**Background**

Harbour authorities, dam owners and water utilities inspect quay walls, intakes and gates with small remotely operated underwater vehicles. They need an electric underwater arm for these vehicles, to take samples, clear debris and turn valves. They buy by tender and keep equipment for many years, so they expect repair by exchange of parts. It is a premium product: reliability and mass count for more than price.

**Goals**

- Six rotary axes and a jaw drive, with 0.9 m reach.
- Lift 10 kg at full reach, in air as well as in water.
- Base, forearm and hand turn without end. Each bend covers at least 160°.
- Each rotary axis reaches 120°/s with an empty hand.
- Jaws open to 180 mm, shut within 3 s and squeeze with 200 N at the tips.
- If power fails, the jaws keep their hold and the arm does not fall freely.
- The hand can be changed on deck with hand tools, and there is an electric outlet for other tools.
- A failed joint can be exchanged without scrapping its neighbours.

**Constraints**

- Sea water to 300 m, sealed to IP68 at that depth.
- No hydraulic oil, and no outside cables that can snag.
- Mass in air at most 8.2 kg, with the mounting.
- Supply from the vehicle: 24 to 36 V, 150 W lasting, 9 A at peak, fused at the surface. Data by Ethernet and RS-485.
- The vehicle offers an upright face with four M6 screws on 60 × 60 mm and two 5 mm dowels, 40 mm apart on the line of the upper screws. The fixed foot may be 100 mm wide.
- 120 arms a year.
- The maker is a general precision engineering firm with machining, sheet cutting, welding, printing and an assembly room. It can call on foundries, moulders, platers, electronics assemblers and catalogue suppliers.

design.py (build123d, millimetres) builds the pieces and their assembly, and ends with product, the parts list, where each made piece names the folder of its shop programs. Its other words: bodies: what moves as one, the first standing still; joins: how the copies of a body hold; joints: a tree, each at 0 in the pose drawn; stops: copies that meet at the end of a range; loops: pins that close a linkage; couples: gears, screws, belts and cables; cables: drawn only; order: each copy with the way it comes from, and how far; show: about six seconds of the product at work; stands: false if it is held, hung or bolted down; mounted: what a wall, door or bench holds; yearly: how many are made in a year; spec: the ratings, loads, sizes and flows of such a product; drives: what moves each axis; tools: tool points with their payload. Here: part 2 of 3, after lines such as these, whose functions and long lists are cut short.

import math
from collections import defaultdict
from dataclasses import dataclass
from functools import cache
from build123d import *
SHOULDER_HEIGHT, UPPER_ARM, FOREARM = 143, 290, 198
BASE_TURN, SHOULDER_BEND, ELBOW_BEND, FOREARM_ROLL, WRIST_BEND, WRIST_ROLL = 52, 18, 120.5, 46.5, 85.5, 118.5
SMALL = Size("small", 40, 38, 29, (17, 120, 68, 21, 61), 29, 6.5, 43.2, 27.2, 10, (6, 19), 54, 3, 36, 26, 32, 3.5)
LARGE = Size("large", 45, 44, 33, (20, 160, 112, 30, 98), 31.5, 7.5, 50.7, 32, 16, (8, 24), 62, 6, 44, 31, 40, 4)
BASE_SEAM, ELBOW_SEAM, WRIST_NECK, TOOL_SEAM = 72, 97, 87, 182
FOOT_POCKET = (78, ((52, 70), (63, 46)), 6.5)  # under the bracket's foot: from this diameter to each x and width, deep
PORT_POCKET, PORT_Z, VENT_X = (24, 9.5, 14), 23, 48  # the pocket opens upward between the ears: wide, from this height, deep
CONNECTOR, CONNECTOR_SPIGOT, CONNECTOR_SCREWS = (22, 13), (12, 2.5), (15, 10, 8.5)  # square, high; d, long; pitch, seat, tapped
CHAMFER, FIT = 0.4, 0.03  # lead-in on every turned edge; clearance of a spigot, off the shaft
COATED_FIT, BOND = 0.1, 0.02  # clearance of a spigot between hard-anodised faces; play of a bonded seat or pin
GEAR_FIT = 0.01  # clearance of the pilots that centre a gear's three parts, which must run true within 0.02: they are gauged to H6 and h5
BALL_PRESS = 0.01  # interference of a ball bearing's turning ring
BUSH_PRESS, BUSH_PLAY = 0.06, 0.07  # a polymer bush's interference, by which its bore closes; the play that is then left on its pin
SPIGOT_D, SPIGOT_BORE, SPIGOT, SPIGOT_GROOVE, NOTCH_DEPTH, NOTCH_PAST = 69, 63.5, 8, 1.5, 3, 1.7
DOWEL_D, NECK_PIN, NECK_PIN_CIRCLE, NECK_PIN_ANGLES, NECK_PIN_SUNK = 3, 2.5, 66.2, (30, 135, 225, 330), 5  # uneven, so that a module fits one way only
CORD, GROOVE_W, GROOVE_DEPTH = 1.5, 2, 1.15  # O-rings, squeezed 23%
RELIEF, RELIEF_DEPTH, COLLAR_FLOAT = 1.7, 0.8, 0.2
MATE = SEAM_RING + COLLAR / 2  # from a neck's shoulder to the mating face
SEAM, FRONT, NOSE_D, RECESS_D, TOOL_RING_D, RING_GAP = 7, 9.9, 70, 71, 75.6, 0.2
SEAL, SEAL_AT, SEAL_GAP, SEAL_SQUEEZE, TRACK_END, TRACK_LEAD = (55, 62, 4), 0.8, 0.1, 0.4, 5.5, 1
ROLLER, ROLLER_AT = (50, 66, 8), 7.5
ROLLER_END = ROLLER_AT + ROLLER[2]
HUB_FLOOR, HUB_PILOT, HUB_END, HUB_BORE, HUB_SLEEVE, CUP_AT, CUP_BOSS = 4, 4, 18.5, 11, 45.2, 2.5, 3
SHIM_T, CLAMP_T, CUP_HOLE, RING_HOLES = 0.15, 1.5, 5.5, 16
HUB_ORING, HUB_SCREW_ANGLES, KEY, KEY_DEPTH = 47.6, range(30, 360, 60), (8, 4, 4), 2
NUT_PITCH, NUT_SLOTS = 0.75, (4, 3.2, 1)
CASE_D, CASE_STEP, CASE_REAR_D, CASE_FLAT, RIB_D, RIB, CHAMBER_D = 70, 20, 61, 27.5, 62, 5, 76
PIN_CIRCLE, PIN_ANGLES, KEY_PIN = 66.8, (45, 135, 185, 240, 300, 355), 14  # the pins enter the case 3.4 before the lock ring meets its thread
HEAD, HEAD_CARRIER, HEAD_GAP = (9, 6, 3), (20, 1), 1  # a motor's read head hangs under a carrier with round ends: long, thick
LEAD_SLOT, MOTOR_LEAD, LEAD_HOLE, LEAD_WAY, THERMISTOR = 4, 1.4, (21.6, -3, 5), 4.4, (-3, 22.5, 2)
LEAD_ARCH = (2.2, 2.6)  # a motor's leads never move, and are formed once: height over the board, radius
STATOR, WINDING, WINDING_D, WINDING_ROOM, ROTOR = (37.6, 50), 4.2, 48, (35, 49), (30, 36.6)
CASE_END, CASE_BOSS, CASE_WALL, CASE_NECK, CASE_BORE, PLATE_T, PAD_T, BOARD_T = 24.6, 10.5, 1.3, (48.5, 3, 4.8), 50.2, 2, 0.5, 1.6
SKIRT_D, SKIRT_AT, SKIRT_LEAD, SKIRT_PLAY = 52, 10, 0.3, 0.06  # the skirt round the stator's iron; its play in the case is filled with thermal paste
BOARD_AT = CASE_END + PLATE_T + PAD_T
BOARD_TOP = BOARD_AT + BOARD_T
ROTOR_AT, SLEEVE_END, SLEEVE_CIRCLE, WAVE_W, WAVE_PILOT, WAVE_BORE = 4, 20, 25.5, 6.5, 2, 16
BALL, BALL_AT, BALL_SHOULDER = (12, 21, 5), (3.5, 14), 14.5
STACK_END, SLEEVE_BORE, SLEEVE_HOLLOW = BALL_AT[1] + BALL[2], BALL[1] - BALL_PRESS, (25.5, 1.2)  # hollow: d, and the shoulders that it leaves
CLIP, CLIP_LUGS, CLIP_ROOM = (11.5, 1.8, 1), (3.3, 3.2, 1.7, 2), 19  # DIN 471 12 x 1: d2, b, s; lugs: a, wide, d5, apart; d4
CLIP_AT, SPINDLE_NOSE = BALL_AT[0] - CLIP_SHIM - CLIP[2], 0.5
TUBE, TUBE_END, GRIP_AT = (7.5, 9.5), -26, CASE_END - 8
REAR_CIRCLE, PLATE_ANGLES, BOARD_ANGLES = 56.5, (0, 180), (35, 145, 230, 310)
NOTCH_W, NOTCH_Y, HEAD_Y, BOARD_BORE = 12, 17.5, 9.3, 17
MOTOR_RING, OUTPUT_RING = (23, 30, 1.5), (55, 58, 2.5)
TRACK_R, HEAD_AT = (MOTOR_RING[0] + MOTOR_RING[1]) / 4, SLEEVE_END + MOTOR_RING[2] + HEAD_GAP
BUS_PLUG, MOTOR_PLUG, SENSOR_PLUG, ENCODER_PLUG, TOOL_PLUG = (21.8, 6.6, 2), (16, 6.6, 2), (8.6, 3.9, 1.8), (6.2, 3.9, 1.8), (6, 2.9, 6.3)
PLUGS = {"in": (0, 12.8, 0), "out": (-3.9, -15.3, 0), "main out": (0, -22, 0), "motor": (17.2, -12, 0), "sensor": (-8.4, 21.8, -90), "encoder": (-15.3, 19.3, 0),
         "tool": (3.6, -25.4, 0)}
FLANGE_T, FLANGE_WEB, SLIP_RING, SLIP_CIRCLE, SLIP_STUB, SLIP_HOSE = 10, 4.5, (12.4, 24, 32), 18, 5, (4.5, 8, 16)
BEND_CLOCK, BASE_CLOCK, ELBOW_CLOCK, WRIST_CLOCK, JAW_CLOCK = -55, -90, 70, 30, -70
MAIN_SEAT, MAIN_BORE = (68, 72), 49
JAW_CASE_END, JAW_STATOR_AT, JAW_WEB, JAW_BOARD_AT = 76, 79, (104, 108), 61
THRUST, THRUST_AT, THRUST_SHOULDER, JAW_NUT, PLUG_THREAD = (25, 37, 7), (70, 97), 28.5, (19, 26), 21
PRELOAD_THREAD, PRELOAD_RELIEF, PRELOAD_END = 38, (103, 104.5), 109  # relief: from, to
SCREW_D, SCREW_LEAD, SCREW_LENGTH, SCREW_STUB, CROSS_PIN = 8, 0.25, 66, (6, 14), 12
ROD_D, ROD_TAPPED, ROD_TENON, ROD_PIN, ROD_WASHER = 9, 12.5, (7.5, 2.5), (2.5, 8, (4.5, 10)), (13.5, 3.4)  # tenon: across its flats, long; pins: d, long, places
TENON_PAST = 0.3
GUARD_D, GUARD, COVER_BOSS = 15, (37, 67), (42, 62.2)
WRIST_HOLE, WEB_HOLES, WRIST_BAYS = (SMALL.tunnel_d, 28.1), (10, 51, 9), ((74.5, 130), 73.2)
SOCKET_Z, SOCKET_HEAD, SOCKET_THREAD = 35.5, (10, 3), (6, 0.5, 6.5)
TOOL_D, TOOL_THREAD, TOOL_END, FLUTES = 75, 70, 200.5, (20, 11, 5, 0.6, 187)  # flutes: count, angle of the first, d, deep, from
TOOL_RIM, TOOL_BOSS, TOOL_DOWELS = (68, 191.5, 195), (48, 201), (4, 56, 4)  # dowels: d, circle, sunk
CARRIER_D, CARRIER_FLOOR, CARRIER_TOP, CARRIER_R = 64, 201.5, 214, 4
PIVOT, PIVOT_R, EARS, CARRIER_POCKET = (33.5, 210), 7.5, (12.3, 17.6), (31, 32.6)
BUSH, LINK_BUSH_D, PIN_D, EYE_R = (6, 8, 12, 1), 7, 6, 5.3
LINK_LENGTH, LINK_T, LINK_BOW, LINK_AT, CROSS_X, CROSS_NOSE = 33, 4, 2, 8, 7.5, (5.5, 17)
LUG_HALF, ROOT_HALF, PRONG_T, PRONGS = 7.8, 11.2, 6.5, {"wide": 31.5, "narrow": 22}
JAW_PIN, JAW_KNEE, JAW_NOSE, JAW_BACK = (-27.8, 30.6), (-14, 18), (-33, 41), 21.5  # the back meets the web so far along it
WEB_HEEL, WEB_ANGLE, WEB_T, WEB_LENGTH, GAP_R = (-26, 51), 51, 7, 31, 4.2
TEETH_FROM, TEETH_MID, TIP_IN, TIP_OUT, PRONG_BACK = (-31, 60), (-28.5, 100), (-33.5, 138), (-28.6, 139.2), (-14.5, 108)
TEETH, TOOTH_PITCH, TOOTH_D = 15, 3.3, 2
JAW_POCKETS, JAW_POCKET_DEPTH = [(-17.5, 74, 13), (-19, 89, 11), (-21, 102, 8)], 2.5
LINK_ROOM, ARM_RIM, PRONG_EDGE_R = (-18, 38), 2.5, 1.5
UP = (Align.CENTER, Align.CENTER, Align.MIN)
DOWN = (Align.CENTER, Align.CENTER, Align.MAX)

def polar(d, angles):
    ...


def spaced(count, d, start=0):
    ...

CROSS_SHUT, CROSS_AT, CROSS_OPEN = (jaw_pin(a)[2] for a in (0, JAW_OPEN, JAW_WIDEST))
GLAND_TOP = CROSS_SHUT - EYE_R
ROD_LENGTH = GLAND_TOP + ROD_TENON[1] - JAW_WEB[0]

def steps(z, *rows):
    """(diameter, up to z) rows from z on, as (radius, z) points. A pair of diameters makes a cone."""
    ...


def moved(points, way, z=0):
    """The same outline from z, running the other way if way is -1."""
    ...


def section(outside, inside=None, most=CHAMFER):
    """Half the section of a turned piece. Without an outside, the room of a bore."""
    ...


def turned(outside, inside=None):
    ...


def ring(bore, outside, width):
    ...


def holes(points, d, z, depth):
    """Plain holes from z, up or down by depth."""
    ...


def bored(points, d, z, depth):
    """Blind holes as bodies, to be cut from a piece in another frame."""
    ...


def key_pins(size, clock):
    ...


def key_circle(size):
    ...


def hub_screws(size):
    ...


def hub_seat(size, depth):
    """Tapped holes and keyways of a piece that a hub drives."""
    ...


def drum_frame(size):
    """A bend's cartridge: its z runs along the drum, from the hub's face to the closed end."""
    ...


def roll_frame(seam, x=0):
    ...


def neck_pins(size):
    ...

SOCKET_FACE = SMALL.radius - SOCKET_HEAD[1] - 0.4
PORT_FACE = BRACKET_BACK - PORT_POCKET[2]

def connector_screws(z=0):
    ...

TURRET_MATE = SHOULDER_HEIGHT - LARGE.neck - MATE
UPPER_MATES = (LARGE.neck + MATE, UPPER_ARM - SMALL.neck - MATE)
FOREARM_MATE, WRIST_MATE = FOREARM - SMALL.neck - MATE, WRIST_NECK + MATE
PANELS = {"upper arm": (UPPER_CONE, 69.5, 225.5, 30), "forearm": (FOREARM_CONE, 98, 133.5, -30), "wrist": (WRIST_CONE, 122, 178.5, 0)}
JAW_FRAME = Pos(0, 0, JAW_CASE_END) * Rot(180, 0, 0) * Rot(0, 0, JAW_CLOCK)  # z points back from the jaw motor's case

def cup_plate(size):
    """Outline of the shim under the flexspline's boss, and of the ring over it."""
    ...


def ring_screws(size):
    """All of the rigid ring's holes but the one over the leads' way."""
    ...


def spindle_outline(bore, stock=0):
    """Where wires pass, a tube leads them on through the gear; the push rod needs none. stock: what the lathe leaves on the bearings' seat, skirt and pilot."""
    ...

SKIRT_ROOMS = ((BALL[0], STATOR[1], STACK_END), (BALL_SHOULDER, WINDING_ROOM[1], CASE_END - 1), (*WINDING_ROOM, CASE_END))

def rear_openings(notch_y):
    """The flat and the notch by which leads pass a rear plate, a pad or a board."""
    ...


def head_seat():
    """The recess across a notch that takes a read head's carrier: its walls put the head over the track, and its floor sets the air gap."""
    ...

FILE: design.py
def make_spindle(bore):
    """Rear plate of the case. The stator's iron is bonded into its skirt and the rotor runs on its hollow spindle, so that motor and wave generator go in as one."""
    with BuildPart() as spindle:
        revolve(section(*spindle_outline(bore)), Axis.Z)
        for inner, outer, floor in SKIRT_ROOMS:
            with BuildSketch(Plane.XY.offset(SKIRT_AT)):
                Circle(outer / 2)
                Circle(inner / 2, mode=Mode.SUBTRACT)
            extrude(amount=floor - SKIRT_AT, mode=Mode.SUBTRACT)
        chamfer(spindle.edges().filter_by(GeomType.CIRCLE).filter_by(lambda e: abs(2 * e.radius - STATOR[1]) < 1e-3).sort_by(Axis.Z)[0], SKIRT_LEAD)
        extrude(Pos(0, 0, CASE_END - 1.3) * rear_openings(HEAD_Y), amount=PLATE_T + 1.3, dir=(0, 0, 1), mode=Mode.SUBTRACT)
        extrude(Pos(0, 0, HEAD_AT + HEAD[2]) * head_seat(), amount=PLATE_T, dir=(0, 0, 1), mode=Mode.SUBTRACT)
        holes(polar(REAR_CIRCLE, PLATE_ANGLES + BOARD_ANGLES), 2.7, CASE_END, PLATE_T)
        holes([LEAD_HOLE[:2]], LEAD_HOLE[2], CASE_END, PLATE_T)
    return spindle.part


def board_outline():
    with BuildSketch() as outline:
        Circle(CASE_REAR_D / 2)
        Circle(BOARD_BORE / 2, mode=Mode.SUBTRACT)
        add(rear_openings(NOTCH_Y), mode=Mode.SUBTRACT)
        with Locations(LEAD_HOLE[:2]):
            Circle(LEAD_WAY / 2, mode=Mode.SUBTRACT)
        for angles, width in ((PLATE_ANGLES, 5.6), (BOARD_ANGLES, 2.7)):  # notches round the heads of the plate's screws, and for its own
            for angle in angles:
                with Locations(Rot(0, 0, angle) * Pos(REAR_CIRCLE / 2 + 2, 0)):
                    SlotCenterToCenter(4, width, mode=Mode.SUBTRACT)
    return outline.sketch


def make_thermal_pad():
    with BuildPart() as pad:
        extrude(board_outline(), amount=PAD_T)
    return pad.part


def make_drive_board():
    with BuildPart() as board:
        extrude(board_outline(), amount=BOARD_T)
    return board.part


def make_main_board():
    return make_drive_board()


# ================================================================ jaw drive
JAW_ROTOR_AT = JAW_STATOR_AT + WINDING - 1
NUT_AT = JAW_WEB[0] - 2 - JAW_NUT[1]


def jaw_sleeve_outline():
    """Its shoulders touch the bearings' inner rings only."""
    rear, front = THRUST_AT[0] + THRUST[2], THRUST_AT[1]
    outside = steps(THRUST_AT[0], (THRUST[0] + BALL_PRESS, rear), (THRUST_SHOULDER, rear + 1), (ROTOR[0] - FIT, JAW_ROTOR_AT + 10), (ROTOR[0] + 2, front - 1),
                    (THRUST_SHOULDER, front), (THRUST[0] + BALL_PRESS, JAW_WEB[0]))
    return outside, steps(THRUST_AT[0], (PLUG_THREAD, NUT_AT), (PLUG_THREAD + 0.4, NUT_AT + 2), (JAW_NUT[0] + FIT, NUT_AT + JAW_NUT[1]), (SCREW_D + 2, JAW_WEB[0]))


def make_jaw_sleeve():
    return turned(*jaw_sleeve_outline())


PLUG_BACK = THRUST_AT[0] - 1.2
JAW_RING_AT = PLUG_BACK - MOTOR_RING[2]
JAW_HEAD_AT = JAW_CASE_END - JAW_RING_AT + HEAD_GAP  # from the cover's face
CROSS_PIN_AT = PLUG_BACK - DOWEL_D / 2 - (CROSS_OPEN - CROSS_SHUT) - JAW_WEB[0]  # it meets the plug when the jaws are wide open


def nut_plug_outline():
    """Clamps the roller nut in the sleeve. A spigot on its back centres the encoder's ring."""
    outside = steps(JAW_RING_AT, (MOTOR_RING[0] - BOND, PLUG_BACK), (THRUST[0] + 2, THRUST_AT[0] - 0.2), (PLUG_THREAD - 2 * RELIEF_DEPTH, THRUST_AT[0] - 0.2 + RELIEF), (PLUG_THREAD, NUT_AT))
    return outside, steps(JAW_RING_AT, (MOTOR_RING[0] - 3, PLUG_BACK), (SCREW_D + 0.5, NUT_AT))


def make_nut_plug():
    with BuildPart() as plug:
        revolve(section(*nut_plug_outline()), Axis.Z)
        holes(spaced(2, 14), 2, PLUG_BACK, NUT_AT - PLUG_BACK)  # for the pin spanner
    return plug.part


def preload_ring_outline():
    """Its nose touches the front bearing's outer ring only."""
    return steps(JAW_WEB[0], (THRUST[1] - 0.4, PRELOAD_RELIEF[1]), (PRELOAD_THREAD, PRELOAD_END)), steps(JAW_WEB[0], (THRUST[1] - 5, PRELOAD_END))


def make_preload_ring():
    """Sets the pair of angular contact bearings, whose outer rings slide in cover and barrel. With the cover tight, a tube key over the rod
    runs it in until the end play is gone, and 5 degrees (0.01) further; thread locker keeps it there."""
    count, width, depth = NUT_SLOTS
    with BuildPart() as piece:
        revolve(section(*preload_ring_outline()), Axis.Z)
        with PolarLocations(PRELOAD_THREAD / 2, count):
            with Locations((0, 0, PRELOAD_END)):
                Box(10, width, depth, align=DOWN, mode=Mode.SUBTRACT)
    return piece.part


COVER_T = 3


def jaw_cover_outline():
    """From the jaw motor's case backward."""
    back = lambda z: JAW_CASE_END - z
    outside = steps(-1, (STATOR[1] - FIT, 0), (CASE_REAR_D, COVER_T), (COVER_BOSS[0], back(COVER_BOSS[1])))
    return outside, steps(-1, (THRUST[1] + BOND, back(THRUST_AT[0])), (THRUST[1] - 4, back(GUARD[1])), (GUARD_D, back(COVER_BOSS[1])))


def make_jaw_cover():
    with BuildPart() as cover:
        revolve(section(*jaw_cover_outline()), Axis.Z)
        holes(polar(REAR_CIRCLE, PLATE_ANGLES + BOARD_ANGLES), 2.7, 0, COVER_T)
        holes([LEAD_HOLE[:2]], LEAD_HOLE[2], -1, 20)
        holes([(0, WRIST_HOLE[1])], WRIST_HOLE[0], 0, COVER_T)
        holes([THERMISTOR[:2]], THERMISTOR[2], -1, COVER_T + 1)
        with BuildSketch(Plane.XY.offset(JAW_CASE_END - GUARD[1] - 1)):
            with Locations((0, HEAD_Y)):
                RectangleRounded(NOTCH_W, 25, 2.2, align=(Align.CENTER, Align.MIN))
        extrude(amount=10, mode=Mode.SUBTRACT)
        extrude(Pos(0, 0, JAW_HEAD_AT + HEAD[2]) * head_seat(), amount=COVER_T, dir=(0, 0, 1), mode=Mode.SUBTRACT)
        with Locations((0, CASE_FLAT, 0)):
            Box(40, 10, COVER_T, align=(Align.CENTER, Align.MIN, Align.MIN), mode=Mode.SUBTRACT)
    return cover.part


def guard_outline():
    outside = steps(GUARD[0], (GUARD_D - 0.2, COVER_BOSS[1] - 1), ((GUARD_D - 0.2, GUARD_D + 2 * FIT), COVER_BOSS[1]), (GUARD_D + 2 * FIT, GUARD[1]), (GUARD_D + 3, GUARD[1] + 1))
    return outside, steps(GUARD[0], (CROSS_PIN + 1, GUARD[1] + 1))


def make_screw_guard():
    """Keeps the wires' loops off the roller screw's tail."""
    return turned(*guard_outline())


def make_push_rod():
    """It turns with the hand. One end slides over the roller screw's plain spigot up to its shoulder, and is turned until the cross holes meet;
    two coiled pins carry pull and torque. The flats of the other end lie in the crosshead's slot."""
    across, long = ROD_TENON
    with BuildPart() as rod:
        revolve(section(steps(0, (ROD_D, ROD_LENGTH))), Axis.Z)
        for way, end, d, depth in ((1, 0, SCREW_STUB[0], SCREW_STUB[1] + 1), (-1, ROD_LENGTH, 5, ROD_TAPPED)):
            add(turned(None, moved(steps(0, (d, depth), (0, depth + 1)), way, end)), mode=Mode.SUBTRACT)
        with Locations(*[(way * (across / 2 + 1), 0, ROD_LENGTH) for way in (1, -1)]):
            Box(2, ROD_D, long + TENON_PAST, align=DOWN, mode=Mode.SUBTRACT)
        add(Plane.XZ * bored([(0, z) for z in ROD_PIN[2]], ROD_PIN[0], -ROD_D, 2 * ROD_D), mode=Mode.SUBTRACT)
    return rod.part


# ================================================================ hand
ROD_WAY, ROD_BUSH, ROD_SEAL, SEAL_LIP, GLAND_D = ROD_D + 0.5, (ROD_D, 11, 4), (ROD_D, 13, 3), 1, 18
ROD_SEAL_AT = GLAND_TOP - SEAL_LIP - ROD_SEAL[2]


def tool_flange_outline():
    """The crosshead meets its gland when the jaws are shut."""
    hub = TOOL_SEAM + SEAM
    outside = steps(hub, (TOOL_RIM[0] - 6, TOOL_RIM[1]), (TOOL_RIM[0], TOOL_RIM[2]), (TOOL_BOSS[0] - COATED_FIT, TOOL_BOSS[1]), (GLAND_D, GLAND_TOP))
    return outside, steps(hub, (SMALL.pilot_d, hub + HUB_PILOT + 0.2), (ROD_WAY, ROD_SEAL_AT - ROD_BUSH[2]), (ROD_BUSH[1], ROD_SEAL_AT),
                          (ROD_SEAL[1], GLAND_TOP - SEAL_LIP), (ROD_BUSH[1] + 0.6, GLAND_TOP))


def tool_dowels():
    return polar(TOOL_DOWELS[1], NECK_PIN_ANGLES)


def make_tool_flange():
    with BuildPart() as flange:
        revolve(section(*tool_flange_outline()), Axis.Z)
        add(roll_frame(TOOL_SEAM) * hub_seat(SMALL, 8.5), mode=Mode.SUBTRACT)
        holes(tool_dowels(), TOOL_DOWELS[0] + BOND, TOOL_RIM[2], -TOOL_DOWELS[2])
    return flange.part


def tool_collar_outline():
    outside = steps(TOOL_SEAM, (TOOL_D, TOOL_RIM[1]), ((TOOL_D, TOOL_D - 1.5), TOOL_END))
    return outside, steps(TOOL_SEAM, (RECESS_D, TOOL_SEAM + SEAM + 0.2), (TOOL_RIM[0] - 5.8, TOOL_RIM[1]), (TOOL_THREAD + 0.4, TOOL_RIM[2] - 1), (TOOL_THREAD, TOOL_END))


def flutes():
    count, first, d, deep, _ = FLUTES
    return spaced(count, TOOL_D + d - 2 * deep, first)


def make_tool_collar():
    """A union nut, captive behind the tool flange, and fluted for the hand."""
    _, _, d, _, z = FLUTES
    with BuildPart() as collar:
        revolve(section(*tool_collar_outline()), Axis.Z)
        with BuildPart(mode=Mode.PRIVATE) as flute:
            Cylinder(d / 2, TOOL_END - z + d, align=UP)
            fillet(flute.edges().sort_by(Axis.Z)[0], d / 2 - 0.01)
        with Locations(*[(x, y, z - d / 2) for x, y in flutes()]):
            add(flute.part, mode=Mode.SUBTRACT)
    return collar.part


def carrier_outline():
    outside = steps(TOOL_RIM[2], (TOOL_THREAD, CARRIER_FLOOR - RELIEF), (TOOL_THREAD - 2 * RELIEF_DEPTH, CARRIER_FLOOR))
    return outside, steps(TOOL_RIM[2], (TOOL_BOSS[0], CARRIER_FLOOR), (0, CARRIER_TOP))


@cache
def carrier_head():
    """Round boss and ears, slotted for the jaws and the crosshead."""
    with BuildPart() as head:
        with Locations((0, 0, CARRIER_FLOOR)):
            Cylinder(CARRIER_D / 2, CARRIER_TOP - CARRIER_FLOOR, align=UP)
        fillet(head.edges().group_by(Axis.Z)[-1], CARRIER_R)
        with BuildSketch(Plane.XZ) as ears:
            with Locations((0, CARRIER_FLOOR)):
                Rectangle(2 * (PIVOT[0] + PIVOT_R), PIVOT[1] + 6 - CARRIER_FLOOR, align=(Align.CENTER, Align.MIN))
            fillet(ears.vertices().group_by(Axis.Y)[-1], PIVOT_R)
        extrude(amount=EARS[1], both=True)
        with BuildSketch(Plane.XY.offset(CARRIER_FLOOR)):
            Rectangle(100, 2 * EARS[0])
            RectangleRounded(*CARRIER_POCKET, 3.2)
        extrude(amount=20, mode=Mode.SUBTRACT)
    return head.part


def make_carrier():
    with BuildPart() as carrier:
        revolve(section(carrier_outline()[0]), Axis.Z)
        add(turned(None, carrier_outline()[1]), mode=Mode.SUBTRACT)
        add(carrier_head())
        holes(tool_dowels(), TOOL_DOWELS[0] + 0.1, TOOL_RIM[2], TOOL_DOWELS[2] + 0.7)
        for d, depth in ((PIN_D, -20), (5, 20)):  # the far ears are tapped
            add(Plane.XZ * bored([(x, PIVOT[1]) for x in (-PIVOT[0], PIVOT[0])], d, 0, depth), mode=Mode.SUBTRACT)
    return carrier.part


def crosshead_outline():
    eye = (CROSS_X + EYE_R * math.cos(math.radians(30)), EYE_R * math.sin(math.radians(30)))
    with BuildSketch() as outline:
        with Locations((CROSS_X, 0), (-CROSS_X, 0)):
            Circle(EYE_R)
        with Locations((0, -EYE_R)):
            Rectangle(2 * CROSS_X, EYE_R, align=(Align.CENTER, Align.MIN))
        Polygon((-CROSS_X, 0), (CROSS_X, 0), eye, CROSS_NOSE, (-CROSS_NOSE[0], CROSS_NOSE[1]), (-eye[0], eye[1]), align=None)
    return outline.sketch


def make_crosshead():
    with BuildPart() as cross:
        extrude(Plane.XZ * crosshead_outline(), amount=LUG_HALF, both=True)
        add(Plane.XZ * bored([(CROSS_X, 0), (-CROSS_X, 0)], PIN_D, -LUG_HALF, 2 * LUG_HALF), mode=Mode.SUBTRACT)
        Cylinder(5.5 / 2, 50, mode=Mode.SUBTRACT)
        with Locations((0, 0, -EYE_R)):
            Box(ROD_TENON[0] + COATED_FIT, 2 * LUG_HALF, ROD_TENON[1], align=UP, mode=Mode.SUBTRACT)
    return cross.part


def link_outline():
    with BuildSketch() as outline:
        SlotArc(ThreePointArc((0, 0), (LINK_BOW, LINK_LENGTH / 2), (0, LINK_LENGTH), mode=Mode.PRIVATE), 2 * EYE_R)
    return outline.sketch


def make_link():
    with BuildPart() as link:
        extrude(link_outline(), amount=LINK_T, dir=(0, 0, 1))
        holes([(0, 0), (0, LINK_LENGTH)], LINK_BUSH_D, 0, LINK_T)
    return link.part


PIN_HALF = LINK_AT + LINK_T + 0.2


def link_pin_outline():
    return steps(-PIN_HALF, (PIN_D - BOND, PIN_HALF)), steps(-PIN_HALF, (4, PIN_HALF))


def make_link_pin():
    return turned(*link_pin_outline())


def web_point(along, behind=0):
    c, s = math.cos(math.radians(WEB_ANGLE)), math.sin(math.radians(WEB_ANGLE))
    return WEB_HEEL[0] + along * c + behind * s, WEB_HEEL[1] + along * s - behind * c


def teeth():
    edge = Edge.make_three_point_arc(TEETH_FROM, TEETH_MID, TIP_IN)
    return [tuple(edge @ ((k + 0.8) * TOOTH_PITCH / edge.length))[:2] for k in range(TEETH)]


@cache
def jaw_head():
    """Side view of web and prongs."""
    with BuildSketch() as head:
        with BuildLine():
            Polyline(TEETH_FROM, web_point(0), web_point(2, WEB_T), web_point(WEB_LENGTH - 2, WEB_T), web_point(WEB_LENGTH + 2, 2))
            ThreePointArc(web_point(WEB_LENGTH + 2, 2), PRONG_BACK, TIP_OUT)
            RadiusArc(TIP_OUT, TIP_IN, -2.6)
            ThreePointArc(TIP_IN, TEETH_MID, TEETH_FROM)
        make_face()
    return head.sketch


@cache
def jaw_side():
    """Side view of a whole jaw."""
    back = web_point(JAW_BACK, WEB_T)
    ends = [polar(2 * PIVOT_R, [math.degrees(math.atan2(z, x) + way * math.acos(PIVOT_R / math.hypot(x, z)))])[0] for (x, z), way in ((back, -1), (JAW_KNEE, 1))]
    with BuildSketch() as side:
        with BuildLine():
            Polyline(ends[0], back, web_point(10, 1), WEB_HEEL, JAW_NOSE, (JAW_NOSE[0], JAW_PIN[1] - EYE_R), JAW_KNEE, ends[1])
            ThreePointArc(ends[1], (0, -PIVOT_R), ends[0])
        make_face()
        add(jaw_head())
        for corner, r in ((JAW_KNEE, 8.5), ((JAW_NOSE[0], JAW_PIN[1] - EYE_R), EYE_R), (back, 6.2), (WEB_HEEL, 6.2)):
            fillet(side.vertices().sort_by_distance((*corner, 0))[0], r)
    return side.sketch


def link_room():
    with BuildSketch() as room:
        with Locations(LINK_ROOM):
            RectangleRounded(30, 40, 6, align=(Align.MAX, Align.MAX))
    return room.sketch


def arm_pocket():
    """In each side of a jaw's arm, between the pivot's boss and the web."""
    with BuildSketch() as arm:
        add(jaw_side())
        add(jaw_head(), mode=Mode.SUBTRACT)
        Circle(PIVOT_R + 0.1, mode=Mode.SUBTRACT)
    return offset(offset(arm.faces().sort_by(SortBy.AREA)[-1], -ARM_RIM - 3.2, mode=Mode.PRIVATE), 3.2, mode=Mode.PRIVATE)


def jaw_blank(half):
    """Arm and head of a jaw, before the gap between its prongs is cut."""
    with BuildPart() as jaw:
        extrude(Plane.XZ * jaw_head(), amount=half, both=True)
        fillet(jaw.edges().filter_by(Plane.XZ), PRONG_EDGE_R)
        extrude(Plane.XZ * jaw_side(), amount=ROOT_HALF, both=True)
        for side in (1, -1):
            extrude(Plane.XZ.offset(side * LUG_HALF) * link_room(), amount=side * 5, mode=Mode.SUBTRACT)
            extrude(Plane.XZ.offset(side * ROOT_HALF) * arm_pocket(), amount=JAW_POCKET_DEPTH, dir=(0, side, 0), mode=Mode.SUBTRACT)
    return jaw.part


def make_jaw(name):
    half = PRONGS[name]
    with BuildPart() as jaw:
        add(jaw_blank(half))
        along = Vector(web_point(1)) - Vector(web_point(0))
        with BuildSketch(Plane((WEB_HEEL[0], 0, WEB_HEEL[1]), x_dir=(0, 1, 0), z_dir=(along.X, 0, along.Y))):
            RectangleRounded(2 * (half - PRONG_T), 90, GAP_R, align=(Align.CENTER, Align.MIN))
        extrude(amount=100, mode=Mode.SUBTRACT)
        add(Plane.XZ * bored(teeth(), TOOTH_D, -half, 2 * half), mode=Mode.SUBTRACT)
        add(Plane.XZ * bored([(0, 0)], BUSH[1], -half, 2 * half), mode=Mode.SUBTRACT)
        add(Plane.XZ * bored([JAW_PIN], PIN_D, -half, 2 * half), mode=Mode.SUBTRACT)
        for x, z, d in JAW_POCKETS:
            for side in (1, -1):
                add(Plane.XZ * bored([(x, z)], d, side * half, -side * JAW_POCKET_DEPTH), mode=Mode.SUBTRACT)
    return jaw.part


def make_wide_jaw():
    return make_jaw("wide")


def make_narrow_jaw():
    return make_jaw("narrow")


def make_rod_washer():
    return turned(*rod_washer_outline())


def rod_washer_outline():
    d, thick = ROD_WASHER
    head = SCREW_HEADS["ISO10642"][5][0]
    return steps(0, (d, thick)), steps(0, (5.5, thick - (head - 5.5) / 2), ((5.5, head), thick))


# ================================================================ bought parts
SCREW_HEADS = {"ISO4762": {2.5: (4.5, 2.5, 2), 3: (5.5, 3, 2.5), 5: (8.5, 5, 4)}, "ISO7380": {2.5: (4.7, 1.4, 1.5), 3: (5.7, 1.65, 2), 4: (7.6, 2.2, 2.5)}, "ISO10642": {4: (8.96, 2.48, 2.5), 5: (11.2, 3.1, 3)}}


def make_screw(standard, d, length):
    head, high, key = SCREW_HEADS[standard][d]
    tip, top = [(0, -length), (0.38 * d, -length), (d / 2, 0.12 * d - length)], 0 if standard == "ISO10642" else high
    with BuildPart() as screw:
        with BuildSketch(Plane.XZ):
            with BuildLine():
                if standard == "ISO10642":
                    Polyline(*tip, (d / 2, -high), (head / 2, 0), (0, 0), close=True)
                elif standard == "ISO4762":
                    Polyline(*tip, (d / 2, 0), (head / 2, 0), (head / 2, 0.9 * high), (0.46 * head, high), (0, high), close=True)
                else:
                    Polyline((0.2 * head, high), (0, high), *tip, (d / 2, 0), (head / 2, 0), (head / 2, 0.15 * high))
                    RadiusArc((head / 2, 0.15 * high), (0.2 * head, high), -0.65 * head)
            make_face()
        revolve(axis=Axis.Z)
        with BuildSketch(Plane.XY.offset(top)):
            RegularPolygon(key / 2, 6, major_radius=False)
        extrude(amount=-0.55 * high, mode=Mode.SUBTRACT)
    return screw.part


def make_dowel(d, length):
    return turned(steps(0, (d, length)))


def make_o_ring(bore):
    with BuildPart() as seal:
        Torus((bore + CORD) / 2, CORD / 2)
    return seal.part


def make_race(bearing, outer):
    """One ring of a bearing of this bore, outside and width."""
    bore, outside, width = bearing
    wall = outside - bore
    return ring(outside - 0.64 * wall, outside, width) if outer else ring(bore, bore + 0.32 * wall, width)


def make_roller_race(size, outer):
    bore, outside, width = size.d(ROLLER[0]), size.d(ROLLER[1]), ROLLER[2]
    return ring(bore + 8.1, outside, width) if outer else ring(bore, bore + 7.9, width)


def make_lip_seal(bore, outside, width):
    """A U-cup whose lips face the water, drawn before shaft and bore bend them in."""
    with BuildPart() as seal:
        add(ring(bore - SEAL_SQUEEZE, outside + SEAL_SQUEEZE / 2, width))
        with BuildSketch():
            Circle((outside - 0.35 * (outside - bore)) / 2)
            Circle((bore + 0.35 * (outside - bore)) / 2, mode=Mode.SUBTRACT)
        extrude(amount=0.6 * width, mode=Mode.SUBTRACT)
    return seal.part


def make_key():
    with BuildPart() as key:
        with BuildSketch():
            SlotOverall(*KEY[:2])
        extrude(amount=KEY[2] / 2, both=True)
    return key.part


def make_flexspline(size):
    wall, end = 0.8, size.gear_back - 0.5
    with BuildPart() as cup:
        revolve(section(steps(CUP_AT, (size.boss_d, CUP_AT + CUP_BOSS - wall / 2), (size.cup_d, end)),
                        steps(CUP_AT, (size.boss_bore, CUP_AT + CUP_BOSS), (size.cup_d - wall, end))), Axis.Z)
        holes(spaced(*size.cup_screws), CUP_HOLE, CUP_AT, CUP_BOSS + 1)
    return cup.part


def make_shim(size):
    with BuildPart() as shim:
        extrude(cup_plate(size), amount=SHIM_T)
    return shim.part


def make_circular_spline(size):
    with BuildPart() as spline:
        add(ring(size.cup_d + 0.3, size.d(60), size.ring_width))
        holes(spaced(RING_HOLES, size.ring_circle), 3.4, 0, size.ring_width)
    return spline.part


def make_wave_generator(size):
    """Its pilot ends short of the circlip, and is bored out wider than the clip's lugs."""
    with BuildPart() as wave:
        revolve(section(steps(-WAVE_W, (size.cup_d - 1, -0.5), (ROTOR[0] + 2, 0), (SLEEVE_BORE - GEAR_FIT, WAVE_PILOT)),
                        steps(-WAVE_W, (WAVE_BORE, 0), (CLIP_ROOM, WAVE_PILOT))), Axis.Z)
        holes(spaced(4, SLEEVE_CIRCLE), 2.9, -WAVE_W, WAVE_W)
    return wave.part


def make_stator(stack):
    """Twelve coils on a laminated ring."""
    with BuildPart() as stator:
        revolve(section(steps(0, (WINDING_D, WINDING), (STATOR[1] - 0.05, WINDING + stack), (WINDING_D, stack + 2 * WINDING)), steps(0, (STATOR[0], stack + 2 * WINDING)), 0.1), Axis.Z)
        with PolarLocations(21, 12, start_angle=7):
            with Locations((0, 0, WINDING / 2), (0, 0, stack + 1.5 * WINDING)):
                Box(8, 1.2, WINDING, mode=Mode.SUBTRACT)
    return stator.part


def make_rotor(stack):
    return ring(*ROTOR, stack + 2)


def make_block(size):
    with BuildPart() as block:
        Box(*size, align=UP)
    return block.part


def make_motor_head():
    with BuildPart() as head:
        Box(*HEAD, align=UP)
        with BuildSketch(Plane.XY.offset(HEAD[2])):
            SlotOverall(HEAD_CARRIER[0], HEAD[1])
        extrude(amount=HEAD_CARRIER[1])
    return head.part


def make_plug(size):
    # A locking socket and the keyed plug in it are one block, whose wires leave along +y
    with BuildPart() as plug:
        Box(*size, align=UP)
        with Locations((0, size[1] / 2, size[2])):
            Box(size[0] - 4, 2, 0.5, align=(Align.CENTER, Align.MAX, Align.MAX), mode=Mode.SUBTRACT)
    return plug.part


def make_slip_ring_body():
    d, flange, end = SLIP_RING
    with BuildPart() as body:
        revolve(section(steps(-end, (d, -FLANGE_T - 1.5), (flange, -FLANGE_T), (d, -HUB_PILOT - 1)), steps(-end, (0, -end + 2), (TUBE[0], -HUB_PILOT - 1))), Axis.Z)
        holes(spaced(2, SLIP_CIRCLE), 2.9, -FLANGE_T, -1.5)
    return body.part


def make_slip_ring_rotor():
    return turned(steps(2.1 - SLIP_RING[2], (TUBE[0] - 0.06, -HUB_PILOT - 1), (SLIP_STUB, 0)))


def make_roller_screw():
    """Its maker leaves the ends soft, and drills them from the shoulder."""
    with BuildPart() as screw:
        revolve(section(steps(-SCREW_LENGTH, (SCREW_D, 0), (SCREW_STUB[0] - FIT, SCREW_STUB[1])), most=0.3), Axis.Z)
        for z, d in ((CROSS_PIN_AT, DOWEL_D + BOND), *[(z, ROD_PIN[0]) for z in ROD_PIN[2]]):
            add(Plane.XZ * bored([(0, z)], d, -5, 10), mode=Mode.SUBTRACT)
    return screw.part


def hexagon(across, z, high):
    with BuildPart() as prism:
        with BuildSketch(Plane.XY.offset(z)):
            RegularPolygon(across / 2, 6, major_radius=False)
        extrude(amount=high)
    return prism.part


STANDOFF = JAW_CASE_END - COVER_T - JAW_BOARD_AT


def make_standoff():
    with BuildPart() as post:
        add(hexagon(4, 0, STANDOFF))
        Cylinder(2.5 / 2, 8, align=DOWN)
        holes([(0, 0)], 2.5, STANDOFF, -7.5)
    return post.part


def make_base_connector():
    """A low block whose pins point along the face that it is screwed to."""
    (square, high), (spigot, long) = CONNECTOR, CONNECTOR_SPIGOT
    with BuildPart() as connector:
        with BuildSketch():
            RectangleRounded(square, square, 2)
        extrude(amount=high)
        Cylinder((spigot - COATED_FIT) / 2, long, align=DOWN)
        with BuildSketch(Plane.YZ.offset(-square / 2)):
            with Locations((0, high / 2)):
                SlotOverall(square - 3, high - 3)
        extrude(amount=-12)
        holes(connector_screws(), 3.4, 0, high)
        holes(connector_screws(), 6.2, CONNECTOR_SCREWS[1], high)
    return connector.part


def make_bulkhead(thread, length, across, high, nose):
    """A sealed plug: thread, hexagon and nose."""
    with BuildPart() as part:
        revolve(section(steps(-length, (thread, 0), (across - 0.5, 1), (nose[0], high + nose[1]))), Axis.Z)
        add(hexagon(across, 1, high - 1))
    return part.part


def make_tool_socket():
    with BuildPart() as socket:
        revolve(section(steps(-SOCKET_THREAD[2], (SOCKET_THREAD[0], 0), SOCKET_HEAD)), Axis.Z)
        add(hexagon(4, SOCKET_HEAD[1] - 1.5, 1.5), mode=Mode.SUBTRACT)
    return socket.part


PIVOT_SHANK = 30


def make_pivot_screw():
    with BuildPart() as screw:
        revolve(section(steps(-PIVOT_SHANK - 5, (5, -PIVOT_SHANK), (PIN_D - FIT, 0), (10, 6))), Axis.Z)
        add(hexagon(4, 3, 3), mode=Mode.SUBTRACT)
    return screw.part


def bush_sizes(pin, seat):
    """Bore and outside of a bush before it is pressed in."""
    return pin + BUSH_PLAY + BUSH_PRESS, seat + BUSH_PRESS


def make_jaw_bush():
    bore, outside = bush_sizes(BUSH[0] - FIT, BUSH[1])
    return turned(steps(-BUSH[3], (BUSH[2], 0), (outside, 8)), steps(-BUSH[3], (bore, 8)))


def make_clip():
    (groove, back, thick), (reach, wide, eye, apart) = CLIP, CLIP_LUGS
    with BuildPart() as clip:
        with BuildSketch():
            Circle(groove / 2 + reach)
            Rectangle(groove, apart + 2 * wide, align=(Align.MIN, Align.CENTER), mode=Mode.INTERSECT)
            with Locations((-back / 6, 0)):
                Circle(groove / 2 + back * 5 / 6)
            Circle(groove / 2, mode=Mode.SUBTRACT)
            Rectangle(groove, apart, align=(Align.MIN, Align.CENTER), mode=Mode.SUBTRACT)
            y = (apart + wide) / 2
            with Locations(*[(math.sqrt((groove + reach) ** 2 / 4 - y**2), way * y) for way in (1, -1)]):
                Circle(eye / 2, mode=Mode.SUBTRACT)
        extrude(amount=thick)
    return clip.part


# ================================================================ where everything stands
places, bodies, pieces = defaultdict(list), defaultdict(list), {}
joins, joints, couples, drives, cables = [], [], [], [], []
groups = []
FLIP, ALONG_Y = Rot(180, 0, 0), Rot(-90, 0, 0)


def put(piece, body, *frames):
    """Copies of a piece on a body; gives their names."""
    first = len(places[piece])
    places[piece] += frames
    names = [f"{piece}-{k + 1}" for k in range(first, len(places[piece]))]
    bodies[body] += names
    return names


def point(frame, x=0, y=0, z=0):
    return [round(v, 4) for v in (frame * Pos(x, y, z)).position]


def heading(frame, x=0, y=0, z=1):
    return [round(v, 6) for v in ((frame * Pos(x, y, z)).position - frame.position).normalized()]


def each(frame, points, z, turn=Location()):
    return [frame * Pos(x, y, z) * turn for x, y in points]


def step(copies, frame=None, way=1, travel=40):
    """One step of the assembly, along the frame's z."""
    return {"put": copies, **({"from": heading(frame, z=way), "travel": travel} if frame else {})}


def group(name, *moves):
    groups.append({"group": name, "steps": list(moves)})
    return ["@" + name]


def join(how, copies, other):
    joins.extend([copy, other[0], how] for copy in copies)


def hinge(name, on, moves, frame, span=None):
    joints.append({"name": name, "type": "hinge", "on": on, "moves": moves, "at": point(frame), "axis": heading(frame), **({"range": span} if span else {})})


def cable(d, finish, *stations):
    """Stations: body, frame, point and direction in that frame."""
    cables.append({"d": d, "finish": finish, "through": [[body, point(frame, *at), heading(frame, *way)] for body, frame, at, way in stations]})


def plugs(body, top, board, names):
    """Sockets soldered to a board whose top is this frame."""
    kinds = {"in": "Bus plug", "out": "Bus plug", "main out": "Bus plug", "motor": "Motor plug", "sensor": "Sensor plug", "encoder": "Encoder plug", "tool": "Tool plug"}
    copies = [put(kinds[n], body, top * Pos(*PLUGS[n][:2]) * Rot(0, 0, PLUGS[n][2]))[0] for n in names]
    join("solder", copies, board)
    return copies


def drive_board(name, body, under, *more):
    board = put("Drive board", body, under)
    return group(f"{name} board", step(board), step(plugs(body, under * Pos(0, 0, BOARD_T), board, ("in", "out", "motor", "sensor", *more)), under))


def motor_leads(body, top, stator, head):
    """From the stator and the motor's read head, so far below the board's top, to their sockets. Each phase has two leads, one for each of its contacts."""
    high, bend = LEAD_ARCH
    for k, (dx, dy) in enumerate(polar(2 * MOTOR_LEAD + 0.05, (120, 180, 240, 60, 300, 0))):
        x, y, way = LEAD_HOLE[0] + dx, LEAD_HOLE[1] + dy, PLUGS["motor"][0] + 2 * (k - 2.5)
        run = Vector(way - x, MOTOR_MOUTH - y).normalized()
        cable(MOTOR_LEAD, "red plastic", (body, top, (x, y, -stator), (0, 0, 1)), (body, top, (x, y, high - bend), (0, 0, 1)),
              (body, top, Vector(x, y, high) + bend * run, run), (body, top, (way, MOTOR_MOUTH, high), run))
    x, y, _ = THERMISTOR
    cable(1, "grey plastic", (body, top, (x, TRACK_R + HEAD[1] / 2, -head), (0, 1, 0)), (body, top, (x, NOTCH_Y + 3, 3 - head), (0, 0, 1)), (body, top, (SENSOR_MOUTH, NOTCH_Y + 3, 1.3), (-1, 0, 0)))
    cable(0.8, "white plastic", (body, top, (x, y, -stator), (0, 0, 1)), (body, top, (x, y, -2), (0, 0, 1)), (body, top, (SENSOR_MOUTH, y + 0.8, 1.3), (-1, 0, 0)))


MOTOR_MOUTH = PLUGS["motor"][1] + MOTOR_PLUG[1] / 2
SENSOR_MOUTH = PLUGS["sensor"][0] + SENSOR_PLUG[1] / 2
ENCODER_MOUTH = PLUGS["encoder"][1] + ENCODER_PLUG[1] / 2
tops = {}

def cartridge(name, size, seat, clock, out, fixed, moving, housing, driven, stack, span, between=()):
    """One rotary drive. seat and out: the hub's face as the housing and as the driven piece see it. Gives the steps that close it."""
    n, rotor_body = size.name, f"{name} rotor"
    case_at = seat * Rot(0, 0, clock)
    rear = case_at * Pos(0, 0, size.gear_back)
    tops[name] = top = rear * Pos(0, 0, BOARD_TOP)

    tool = stack == 8  # the push rod passes J2 in place of the wires

    sleeve, rotor = put("Rotor sleeve", rotor_body, rear), put(f"Rotor 50x{stack}", rotor_body, rear * Pos(0, 0, SLEEVE_END - stack - 2))
    magnet = put("Motor encoder ring", rotor_body, rear * Pos(0, 0, SLEEVE_END))
    balls = [put("Rotor bearing outer", rotor_body, rear * Pos(0, 0, z)) + put("Rotor bearing inner", fixed, rear * Pos(0, 0, z)) for z in BALL_AT]
    spindle, clip = put("Tool spindle" if tool else "Spindle", fixed, rear), put("Circlip", fixed, rear * Pos(0, 0, CLIP_AT))
    spacer, motor_head = put("Rotor shim", fixed, rear * Pos(0, 0, CLIP_AT + CLIP[2])), put("Motor read head", fixed, rear * Pos(0, TRACK_R, HEAD_AT))
    lead_sleeve = put("Lead sleeve", fixed, rear * Pos(*LEAD_HOLE[:2], CASE_END - 1))
    grip = [] if tool else put(f"Cable grip{' large' * (size is LARGE)}", fixed, rear * Pos(0, 0, GRIP_AT))
    stator, wave = put(f"Stator 50x{stack}", fixed, rear * Pos(0, 0, STACK_END - stack - WINDING)), put(f"Wave generator {n}", rotor_body, rear)
    join("glue", rotor + magnet, sleeve), join("glue", stator + motor_head + lead_sleeve, spindle), join("snap", clip, spindle), join("press", grip, spindle)
    for outer, inner in balls:  # the seats of these inner rings and of the output bearing are js5 and K6, and are drawn at their nominal size
        join("press", [outer], sleeve), join("press", [inner], spindle)
    spinning = group(f"{name} sleeve", step(sleeve), step(rotor, rear), step(balls[0], rear, -1), step(balls[1], rear), step(magnet, rear))
    motor = group(
        f"{name} motor", step(spindle), step(lead_sleeve + grip, rear), step(stator, rear, -1, 60), step(spinning, rear, -1, 60), step(spacer, rear, -1), step(clip, rear, -1),
        step(motor_head, rear), step(wave, rear, -1), step(put("Screw M2.5x12", rotor_body, *each(rear, spaced(4, SLEEVE_CIRCLE), -WAVE_W, FLIP)), rear, -1))

    case, spline = put(f"Drive case {n}", fixed, case_at), put(f"Circular spline {n}", fixed, rear * Pos(0, 0, -size.ring_width))
    output_head = put("Read head", fixed, case_at * Pos(0, size.d(ROLLER[1]) / 2 - 0.4, ROLLER_END + 0.5 + HEAD[1] / 2) * Rot(90, 0, 0))
    join("glue", output_head, case)
    rigid = group(f"{name} case", step(case), step(spline, rear, -1),
                  step(put(f"Screw M3x{12 if size is SMALL else 14}", fixed, *each(rear, ring_screws(size), -size.ring_width, FLIP)), rear, -1), step(output_head, rear, -1))

    lock, hub = put(f"Lock ring {'tool' if tool else n}", fixed, seat), put(f"Hub {n}", moving, out)
    seal = put(f"Lip seal {n}", fixed, seat * Pos(0, 0, SEAL_AT))
    roller = put(f"Output bearing {n} outer", fixed, seat * Pos(0, 0, ROLLER_AT)) + put(f"Output bearing {n} inner", moving, out * Pos(0, 0, ROLLER_AT))
    nut, scale = put(f"Bearing nut {n}", moving, out), put(f"Output encoder ring {n}", moving, out * Pos(0, 0, HUB_END - OUTPUT_RING[2]))
    cup, shim = put(f"Flexspline {n}", moving, out), put(f"Friction shim {n}", moving, out * Pos(0, 0, CUP_AT - SHIM_T))
    liner = put("Hub liner", moving, out * Pos(0, 0, -HUB_PILOT)) if span else []
    join("press", seal + roller[:1], lock), join("press", roller[1:], hub), join("glue", scale, nut), join("glue", liner, hub)
    whole = group(
        f"{name} drive", step(lock), step(put(f"Lock O-ring {n}", fixed, seat * Pos(0, 0, FRONT + 0.8 + GROOVE_W / 2)), seat),
        step(seal, seat, -1), step(roller, seat), step(hub, seat, -1), step(nut, seat), step(scale, seat),
        step(put(f"Hub O-ring {n}", moving, out * Pos(0, 0, GROOVE_DEPTH - CORD / 2)), seat, -1),
        step(put("Key", moving, *[out * at for at in PolarLocations(key_circle(size) / 2, size.keys).local_locations]) + liner, seat, -1),
        *[step(copies, seat, -1) for copies in between], step(driven, seat, -1, 100),
        step(put("Screw M4x10", moving, *each(out, hub_screws(size), HUB_FLOOR)), seat, 1, 80), step(shim, seat, 1, 80), step(cup, seat, 1, 80),
        step(put(f"Clamp ring {n}", moving, out * Pos(0, 0, CUP_AT + CUP_BOSS)), seat, 1, 80),
        step(put("Screw M5x10", moving, *each(out, spaced(*size.cup_screws), CUP_AT + CUP_BOSS + CLAMP_T)), seat, 1, 80),
        # The rigid ring meshes with the round cup in plain sight; the wave generator goes in last, turning, and the skirt slides home in thermal paste
        step(rigid, seat, 1, 110), step(motor, seat, 1, 110), step(put("Screw M2.5x8", fixed, *each(rear, polar(REAR_CIRCLE, PLATE_ANGLES), CASE_END + PLATE_T)), rear),
        step(put("Thermal pad", fixed, rear * Pos(0, 0, BOARD_AT - PAD_T)), rear), step(drive_board(name, fixed, rear * Pos(0, 0, BOARD_AT), "encoder"), rear),
        step(put("Screw M2.5x10", fixed, *each(top, polar(REAR_CIRCLE, BOARD_ANGLES), 0)), rear), *([] if span or tool else slip_ring(fixed, moving, out, spindle)))

    pins = put("Key pin", fixed, *each(seat, key_pins(size, clock), size.rib + RIB - KEY_PIN))
    join("glue", pins, housing)
    hinge(name, fixed, moving, seat * FLIP, span), hinge(rotor_body, fixed, rotor_body, seat * FLIP)
    couples.append({"follows": rotor_body, "drive": name, "ratio": -size.gear[1], "between": wave + cup, "unit": True})
    rated, peak = (min(math.floor(torque * size.gear[1] * GEAR_EFFICIENCY), limit) for torque, limit in zip(MOTOR_TORQUES[stack], GEAR_LIMITS[n]))
    drives.append({"joint": name, "by": stator + rotor, "rated": rated, "peak": peak, "speed": 120, "brake": False})

    motor_leads(fixed, top, BOARD_TOP - STACK_END - WINDING, BOARD_TOP - HEAD_AT - HEAD[2] / 2)
    way = size.d(ROLLER[1]) / 2 - 2.2
    cable(1, "grey plastic", (fixed, case_at, (0, way, ROLLER_END + 0.5 + HEAD[1]), (0, 0, 1)), (fixed, rear, (0, way - 0.8, 8), (0, -0.1, 1)), (fixed, top, (-1, 28.3, -3), (-0.1, 0, 1)),
          (fixed, top, (-6, 26.4, 2.5), (-1, -0.35, 0)), (fixed, top, (PLUGS["encoder"][0] + 3.6, ENCODER_MOUTH + 3.8, 2.4), (-1, -0.15, -0.1)),
          (fixed, top, (PLUGS["encoder"][0], ENCODER_MOUTH, 1.3), (0, -1, 0)))
    return [step(pins, seat, -1), step(whole, seat, -1, 110)]


PEAK_AMPS, GEAR_EFFICIENCY = 11, 0.75
# The roller screw's lead angle, 0.57 degrees, lies under its friction angle: it locks itself, and the jaws keep their grip without power
SCREW_SLOPE, SCREW_FRICTION = SCREW_LEAD / (math.pi * SCREW_D), math.tan(math.radians(0.76))
SCREW_EFFICIENCY = SCREW_SLOPE / (SCREW_SLOPE + SCREW_FRICTION)
ROD_LIMITS = (1410, 2950)  # N that screw and linkage bear: lasting, peak. The peak takes 4.8 A, and grips with 750 N at the webs
MOTOR_TORQUES = {8: (0.30, 0.057 * PEAK_AMPS), 14: (0.54, 0.098 * PEAK_AMPS)}  # N m: continuous, and at the boards' current limit
GEAR_LIMITS = {"small": (51, 70), "large": (64, 120)}  # N m: average, repeated peak


def coupling(size, body, mate, neck):
    """A tube or flange on a neck; mate's z points out of the neck. Gives the pins, seam ring, collar and O-ring that go between the two."""
    n, depth = size.name, SPIGOT + 0.3 + NECK_PIN_SUNK
    pins = put("Neck pin", body, *each(mate, neck_pins(size), -depth))
    join("glue", pins, neck)
    seam, collar = put(f"Seam ring {n}", body, mate * Pos(0, 0, -MATE)), put(f"Collar {n}", body, mate)
    seal = put(f"Spigot O-ring {n}", body, mate * Pos(0, 0, -SPIGOT_GROOVE - GROOVE_W / 2))
    return pins, seam, collar, seal


# A collar starts on both threads at once and draws the spigot in as it turns
def onto_neck(size, body, mate, neck, name, *moves):
    pins, seam, collar, seal = coupling(size, body, mate, neck)
    return [step(pins, mate), step(seam, mate), step(collar, mate), step(group(name, *moves, step(seal, mate, -1, 60)), mate, 1, 110)]


def onto_tube(size, body, mate, neck, name):
    pins, seam, collar, seal = coupling(size, body, mate, neck)
    return [step(seal, mate, -1), step(collar, mate, -1), step(group(name, step(neck), step(pins, mate), step(seam, mate)), mate, -1, 60)]


def cap(body, end):
    """end's z points into the housing."""
    lid, seal = put("Cap", body, end), put("Cap O-ring", body, end * Pos(0, 0, 1 + GROOVE_W / 2))
    return step(group(lid[0].lower(), step(lid), step(seal, end)), end, -1, 30)


def slip_ring(fixed, moving, out, spindle):
    """The steps that put a slip ring on its flange. A hose couples its rotor to the spindle, and yields to run-out."""
    unit, hose = put("Slip ring body", moving, out) + put("Slip ring rotor", fixed, out), put("Slip ring hose", fixed, out * Pos(0, 0, -HUB_PILOT - 0.5))
    join("press", hose, unit[1:]), join("press", hose, spindle)
    return [step(group(f"{moving} slip ring", step(unit), step(hose, out)), out, -1, 70),
            step(put("Screw M2.5x6", moving, *each(out, spaced(2, SLIP_CIRCLE), -FLANGE_T - 1.5, FLIP)), out, -1, 60)]


# Frames: a housing's and a knuckle's on each bend axis, and one along each tube
base_at = Rot(0, 0, BASE_TURN)
turret_at = Pos(-LARGE.offset, 0, SHOULDER_HEIGHT)
shoulder_at = turret_at * Rot(0, -SHOULDER_BEND, 0)
upper_at = shoulder_at * Pos(LARGE.offset, 0, 0)
elbow_housing_at = upper_at * Pos(-SMALL.offset, 0, UPPER_ARM)
elbow_at = elbow_housing_at * Rot(0, -ELBOW_BEND, 0)
elbow_tube_at = elbow_at * Pos(SMALL.offset, 0, 0)
forearm_at = elbow_tube_at * Rot(0, 0, FOREARM_ROLL)
wrist_housing_at = forearm_at * Pos(-SMALL.offset, 0, FOREARM)
wrist_at = wrist_housing_at * Rot(0, -WRIST_BEND, 0)
barrel_at = wrist_at * Pos(SMALL.offset, 0, 0)
hand_at = barrel_at * Rot(0, 0, WRIST_ROLL)


def bend(name, size, housing_at, knuckle_at, fixed, moving, housing, knuckle, angle):
    """Runs from straight to folded flat. Where other links would meet first, the controller keeps them apart."""
    seat = housing_at * drum_frame(size)
    closing = cartridge(name, size, seat, BEND_CLOCK, knuckle_at * drum_frame(size), fixed, moving, housing, knuckle, 14, [-angle, 180 - angle])
    return [*closing, cap(fixed, seat * Pos(0, 0, size.hub + size.back) * FLIP)]


def panels(name, body, frame, tube):
    moves = []
    for k in range(3):
        at = frame * Rot(0, 0, PANELS[name][3] + 120 * k)
        panel = put(f"{name.capitalize()} panel", body, at)
        join("glue", panel, tube)
        moves.append(step(panel, at * Rot(0, 90, 0)))
    return moves


base = put("Base", "base", base_at)
port_at, vent_at = base_at * Pos(PORT_FACE, 0, PORT_Z) * Rot(0, 90, 0), base_at * Pos(VENT_X, 0, FOOT_POCKET[2]) * FLIP
flange, turret = put("Turret flange", "turret", Location()), put("Shoulder housing", "turret", turret_at)
order = [step(base), step(put("Base connector", "base", port_at), port_at), step(put("Vacuum plug", "base", vent_at), vent_at),
         step(put("Screw M3x16", "base", *each(port_at, connector_screws(), CONNECTOR_SCREWS[1])), port_at),
         *cartridge("J7 base", LARGE, base_at * roll_frame(BASE_SEAM), BASE_CLOCK, roll_frame(BASE_SEAM), "base", "turret", base, flange, 14, None),
         *onto_tube(LARGE, "turret", Pos(0, 0, TURRET_MATE) * FLIP, turret, "turret")]
base_cap = cap("base", base_at)

shoulder, tube = put("Shoulder knuckle", "upper arm", shoulder_at), put("Upper tube", "upper arm", upper_at)
main_at = upper_at * Pos(0, 0, MAIN_SEAT[0]) * FLIP
main = put("Main board", "upper arm", main_at * Pos(0, 0, PAD_T))
tops["main"] = main_at * Pos(0, 0, PAD_T + BOARD_T)
main_group = group("main board", step(main), step(plugs("upper arm", tops["main"], main, ("in", "main out")), main_at))
elbow_housing = put("Bend housing", "upper arm", elbow_housing_at)
order += [*bend("J6 shoulder", LARGE, turret_at, shoulder_at, "turret", "upper arm", turret, shoulder, SHOULDER_BEND),
          *onto_neck(LARGE, "upper arm", upper_at * Pos(0, 0, UPPER_MATES[0]), shoulder, "upper tube", step(tube),
                     step(put("Thermal pad", "upper arm", main_at), main_at), step(main_group, main_at),
                     step(put("Screw M2.5x6", "upper arm", *each(tops["main"], polar(REAR_CIRCLE, BOARD_ANGLES), 0)), main_at)),
          *onto_tube(SMALL, "upper arm", upper_at * Pos(0, 0, UPPER_MATES[1]) * FLIP, elbow_housing, "elbow housing")]

elbow, forearm = put("Elbow knuckle", "elbow", elbow_at), put("Forearm barrel", "forearm", forearm_at)
wrist_housing, wrist = put("Bend housing", "forearm", wrist_housing_at), put("Wrist knuckle", "wrist", wrist_at)
socket_at = barrel_at * Pos(0, SOCKET_FACE, SOCKET_Z) * ALONG_Y
order += [*bend("J5 elbow", SMALL, elbow_housing_at, elbow_at, "upper arm", "elbow", elbow_housing, elbow, ELBOW_BEND),
          *cartridge("J4 forearm", SMALL, elbow_tube_at * roll_frame(ELBOW_SEAM), ELBOW_CLOCK, forearm_at * roll_frame(ELBOW_SEAM), "elbow", "forearm", elbow, forearm, 14, None),
          *onto_tube(SMALL, "forearm", forearm_at * Pos(0, 0, FOREARM_MATE) * FLIP, wrist_housing, "wrist housing"),
          *bend("J3 wrist", SMALL, wrist_housing_at, wrist_at, "forearm", "wrist", wrist_housing, wrist, WRIST_BEND),
          step(put("Tool socket", "wrist", socket_at), socket_at)]

# The jaw drive: the rotor turns the nut of a roller screw, whose spindle pulls the rod. Screw and rod roll with the hand, and the rotor
# follows J2 turn for turn, so that the grip's force turns on the rotor's ball bearings, in the dry, and on no sliding face
barrel, cover_at, travel = put("Wrist barrel", "wrist", barrel_at), barrel_at * JAW_FRAME, CROSS_AT - CROSS_SHUT
screw_at = hand_at * Pos(0, 0, JAW_WEB[0] + travel)
jaw_sleeve, nut_plug = put("Jaw sleeve", "jaw rotor", barrel_at), put("Nut plug", "jaw rotor", barrel_at)
jaw_rotor, jaw_stator = put("Rotor 50x8", "jaw rotor", barrel_at * Pos(0, 0, JAW_ROTOR_AT)), put("Stator 50x8", "wrist", barrel_at * Pos(0, 0, JAW_STATOR_AT))
roller_screw = put("Roller nut", "jaw rotor", barrel_at * Pos(0, 0, NUT_AT)) + put("Roller screw", "rod", screw_at)
thrust = [put("Thrust bearing outer", "wrist", barrel_at * Pos(0, 0, z)) + put("Thrust bearing inner", "jaw rotor", barrel_at * Pos(0, 0, z)) for z in THRUST_AT]
jaw_magnet = put("Motor encoder ring", "jaw rotor", barrel_at * Pos(0, 0, PLUG_BACK) * FLIP)
cover, guard = put("Jaw cover", "wrist", cover_at), put("Screw guard", "wrist", barrel_at)
jaw_sensor, preload = put("Motor read head", "wrist", cover_at * Pos(0, TRACK_R, JAW_HEAD_AT)), put("Preload ring", "wrist", barrel_at)
cross_pin = put("Cross pin", "rod", screw_at * Pos(0, -CROSS_PIN / 2, CROSS_PIN_AT) * ALONG_Y)
rod, rod_pins = put("Push rod", "rod", screw_at), put("Rod pin", "rod", *[screw_at * Pos(0, -ROD_PIN[1] / 2, z) * ALONG_Y for z in ROD_PIN[2]])
tops["J1 jaws"] = cover_at * Pos(0, 0, COVER_T + STANDOFF + BOARD_T)
join("glue", jaw_rotor, jaw_sleeve), join("glue", jaw_magnet, nut_plug), join("glue", jaw_stator, barrel), join("glue", jaw_sensor, cover)
join("press", [thrust[0][1], thrust[1][1]], jaw_sleeve), join("press", rod_pins, rod), join("press", rod_pins, roller_screw[1:])
jaw_lead = put("Lead sleeve", "wrist", cover_at * Pos(*LEAD_HOLE[:2], -1)) + put("Thermistor sleeve", "wrist", cover_at * Pos(*THERMISTOR[:2], -1))
join("press", guard, cover), join("glue", jaw_lead, cover), join("glue", cross_pin, roller_screw[1:])
guarded = group("jaw cover", step(cover), step(guard, cover_at, -1, 50), step(jaw_lead, cover_at, -1))
pulling = group("screw and rod", step(roller_screw), step(rod, screw_at), step(rod_pins, screw_at * ALONG_Y, 1, 25))
jaw_spinning = group("jaw rotor", step(jaw_sleeve), step(jaw_rotor, cover_at), step(thrust[0], cover_at), step(thrust[1], cover_at, -1),
                     step(pulling, cover_at, 1, 160), step(nut_plug, cover_at, 1, 50), step(jaw_magnet, cover_at, 1, 50), step(cross_pin, screw_at * ALONG_Y, 1, 30))
order += onto_neck(SMALL, "wrist", barrel_at * Pos(0, 0, WRIST_MATE), wrist, "jaw drive", step(barrel), step(jaw_stator, cover_at), step(jaw_spinning, cover_at, 1, 160),
                   step(guarded, cover_at, 1, 70), step(jaw_sensor, cover_at),
                   step(put("Screw M2.5x8", "wrist", *each(cover_at, polar(REAR_CIRCLE, PLATE_ANGLES), COVER_T)), cover_at),
                   step(put("Standoff", "wrist", *each(cover_at, polar(REAR_CIRCLE, BOARD_ANGLES), COVER_T)), cover_at),
                   step(preload, cover_at, -1, 120), step(drive_board("J1 jaws", "wrist", cover_at * Pos(0, 0, COVER_T + STANDOFF), "tool"), cover_at),
                   step(put("Screw M2.5x6", "wrist", *each(tops["J1 jaws"], polar(REAR_CIRCLE, BOARD_ANGLES), 0)), cover_at))
motor_leads("wrist", tops["J1 jaws"], JAW_STATOR_AT - JAW_BOARD_AT + BOARD_T, COVER_T + STANDOFF + BOARD_T - JAW_HEAD_AT - HEAD[2] / 2)

# The hand
tool_flange, tool_collar, carrier = (put(name, "hand", hand_at) for name in ("Tool flange", "Tool collar", "Jaw carrier"))
rod_bush, rod_seal = put("Rod bush", "hand", hand_at * Pos(0, 0, ROD_SEAL_AT - ROD_BUSH[2])), put("Rod seal", "hand", hand_at * Pos(0, 0, GLAND_TOP - SEAL_LIP) * FLIP)
gland = group("tool flange", step(tool_flange), step(rod_bush, hand_at), step(rod_seal, hand_at))
order += cartridge("J2 tool", SMALL, barrel_at * roll_frame(TOOL_SEAM), WRIST_CLOCK, hand_at * roll_frame(TOOL_SEAM), "wrist", "hand", barrel, gland, 8, None, [tool_collar])
dowels, cross_at = put("Tool dowel", "hand", *each(hand_at, tool_dowels(), TOOL_RIM[2] - TOOL_DOWELS[2])), hand_at * Pos(0, 0, CROSS_AT)
crosshead, nose_at = put("Crosshead", "rod", cross_at), cross_at * Pos(0, 0, CROSS_NOSE[1])
join("press", rod_bush + rod_seal, tool_flange), join("glue", dowels, tool_flange)
hinge("jaw rotor", "wrist", "jaw rotor", barrel_at)
joints.append({"name": "J1 jaws", "type": "slide", "on": "hand", "moves": "rod", "at": point(cross_at), "axis": heading(hand_at), "range": [-travel, CROSS_OPEN - CROSS_AT]})
couples.append({"follows": "jaw rotor", "drive": "J1 jaws", "ratio": -360 / SCREW_LEAD, "between": roller_screw, "unit": True})
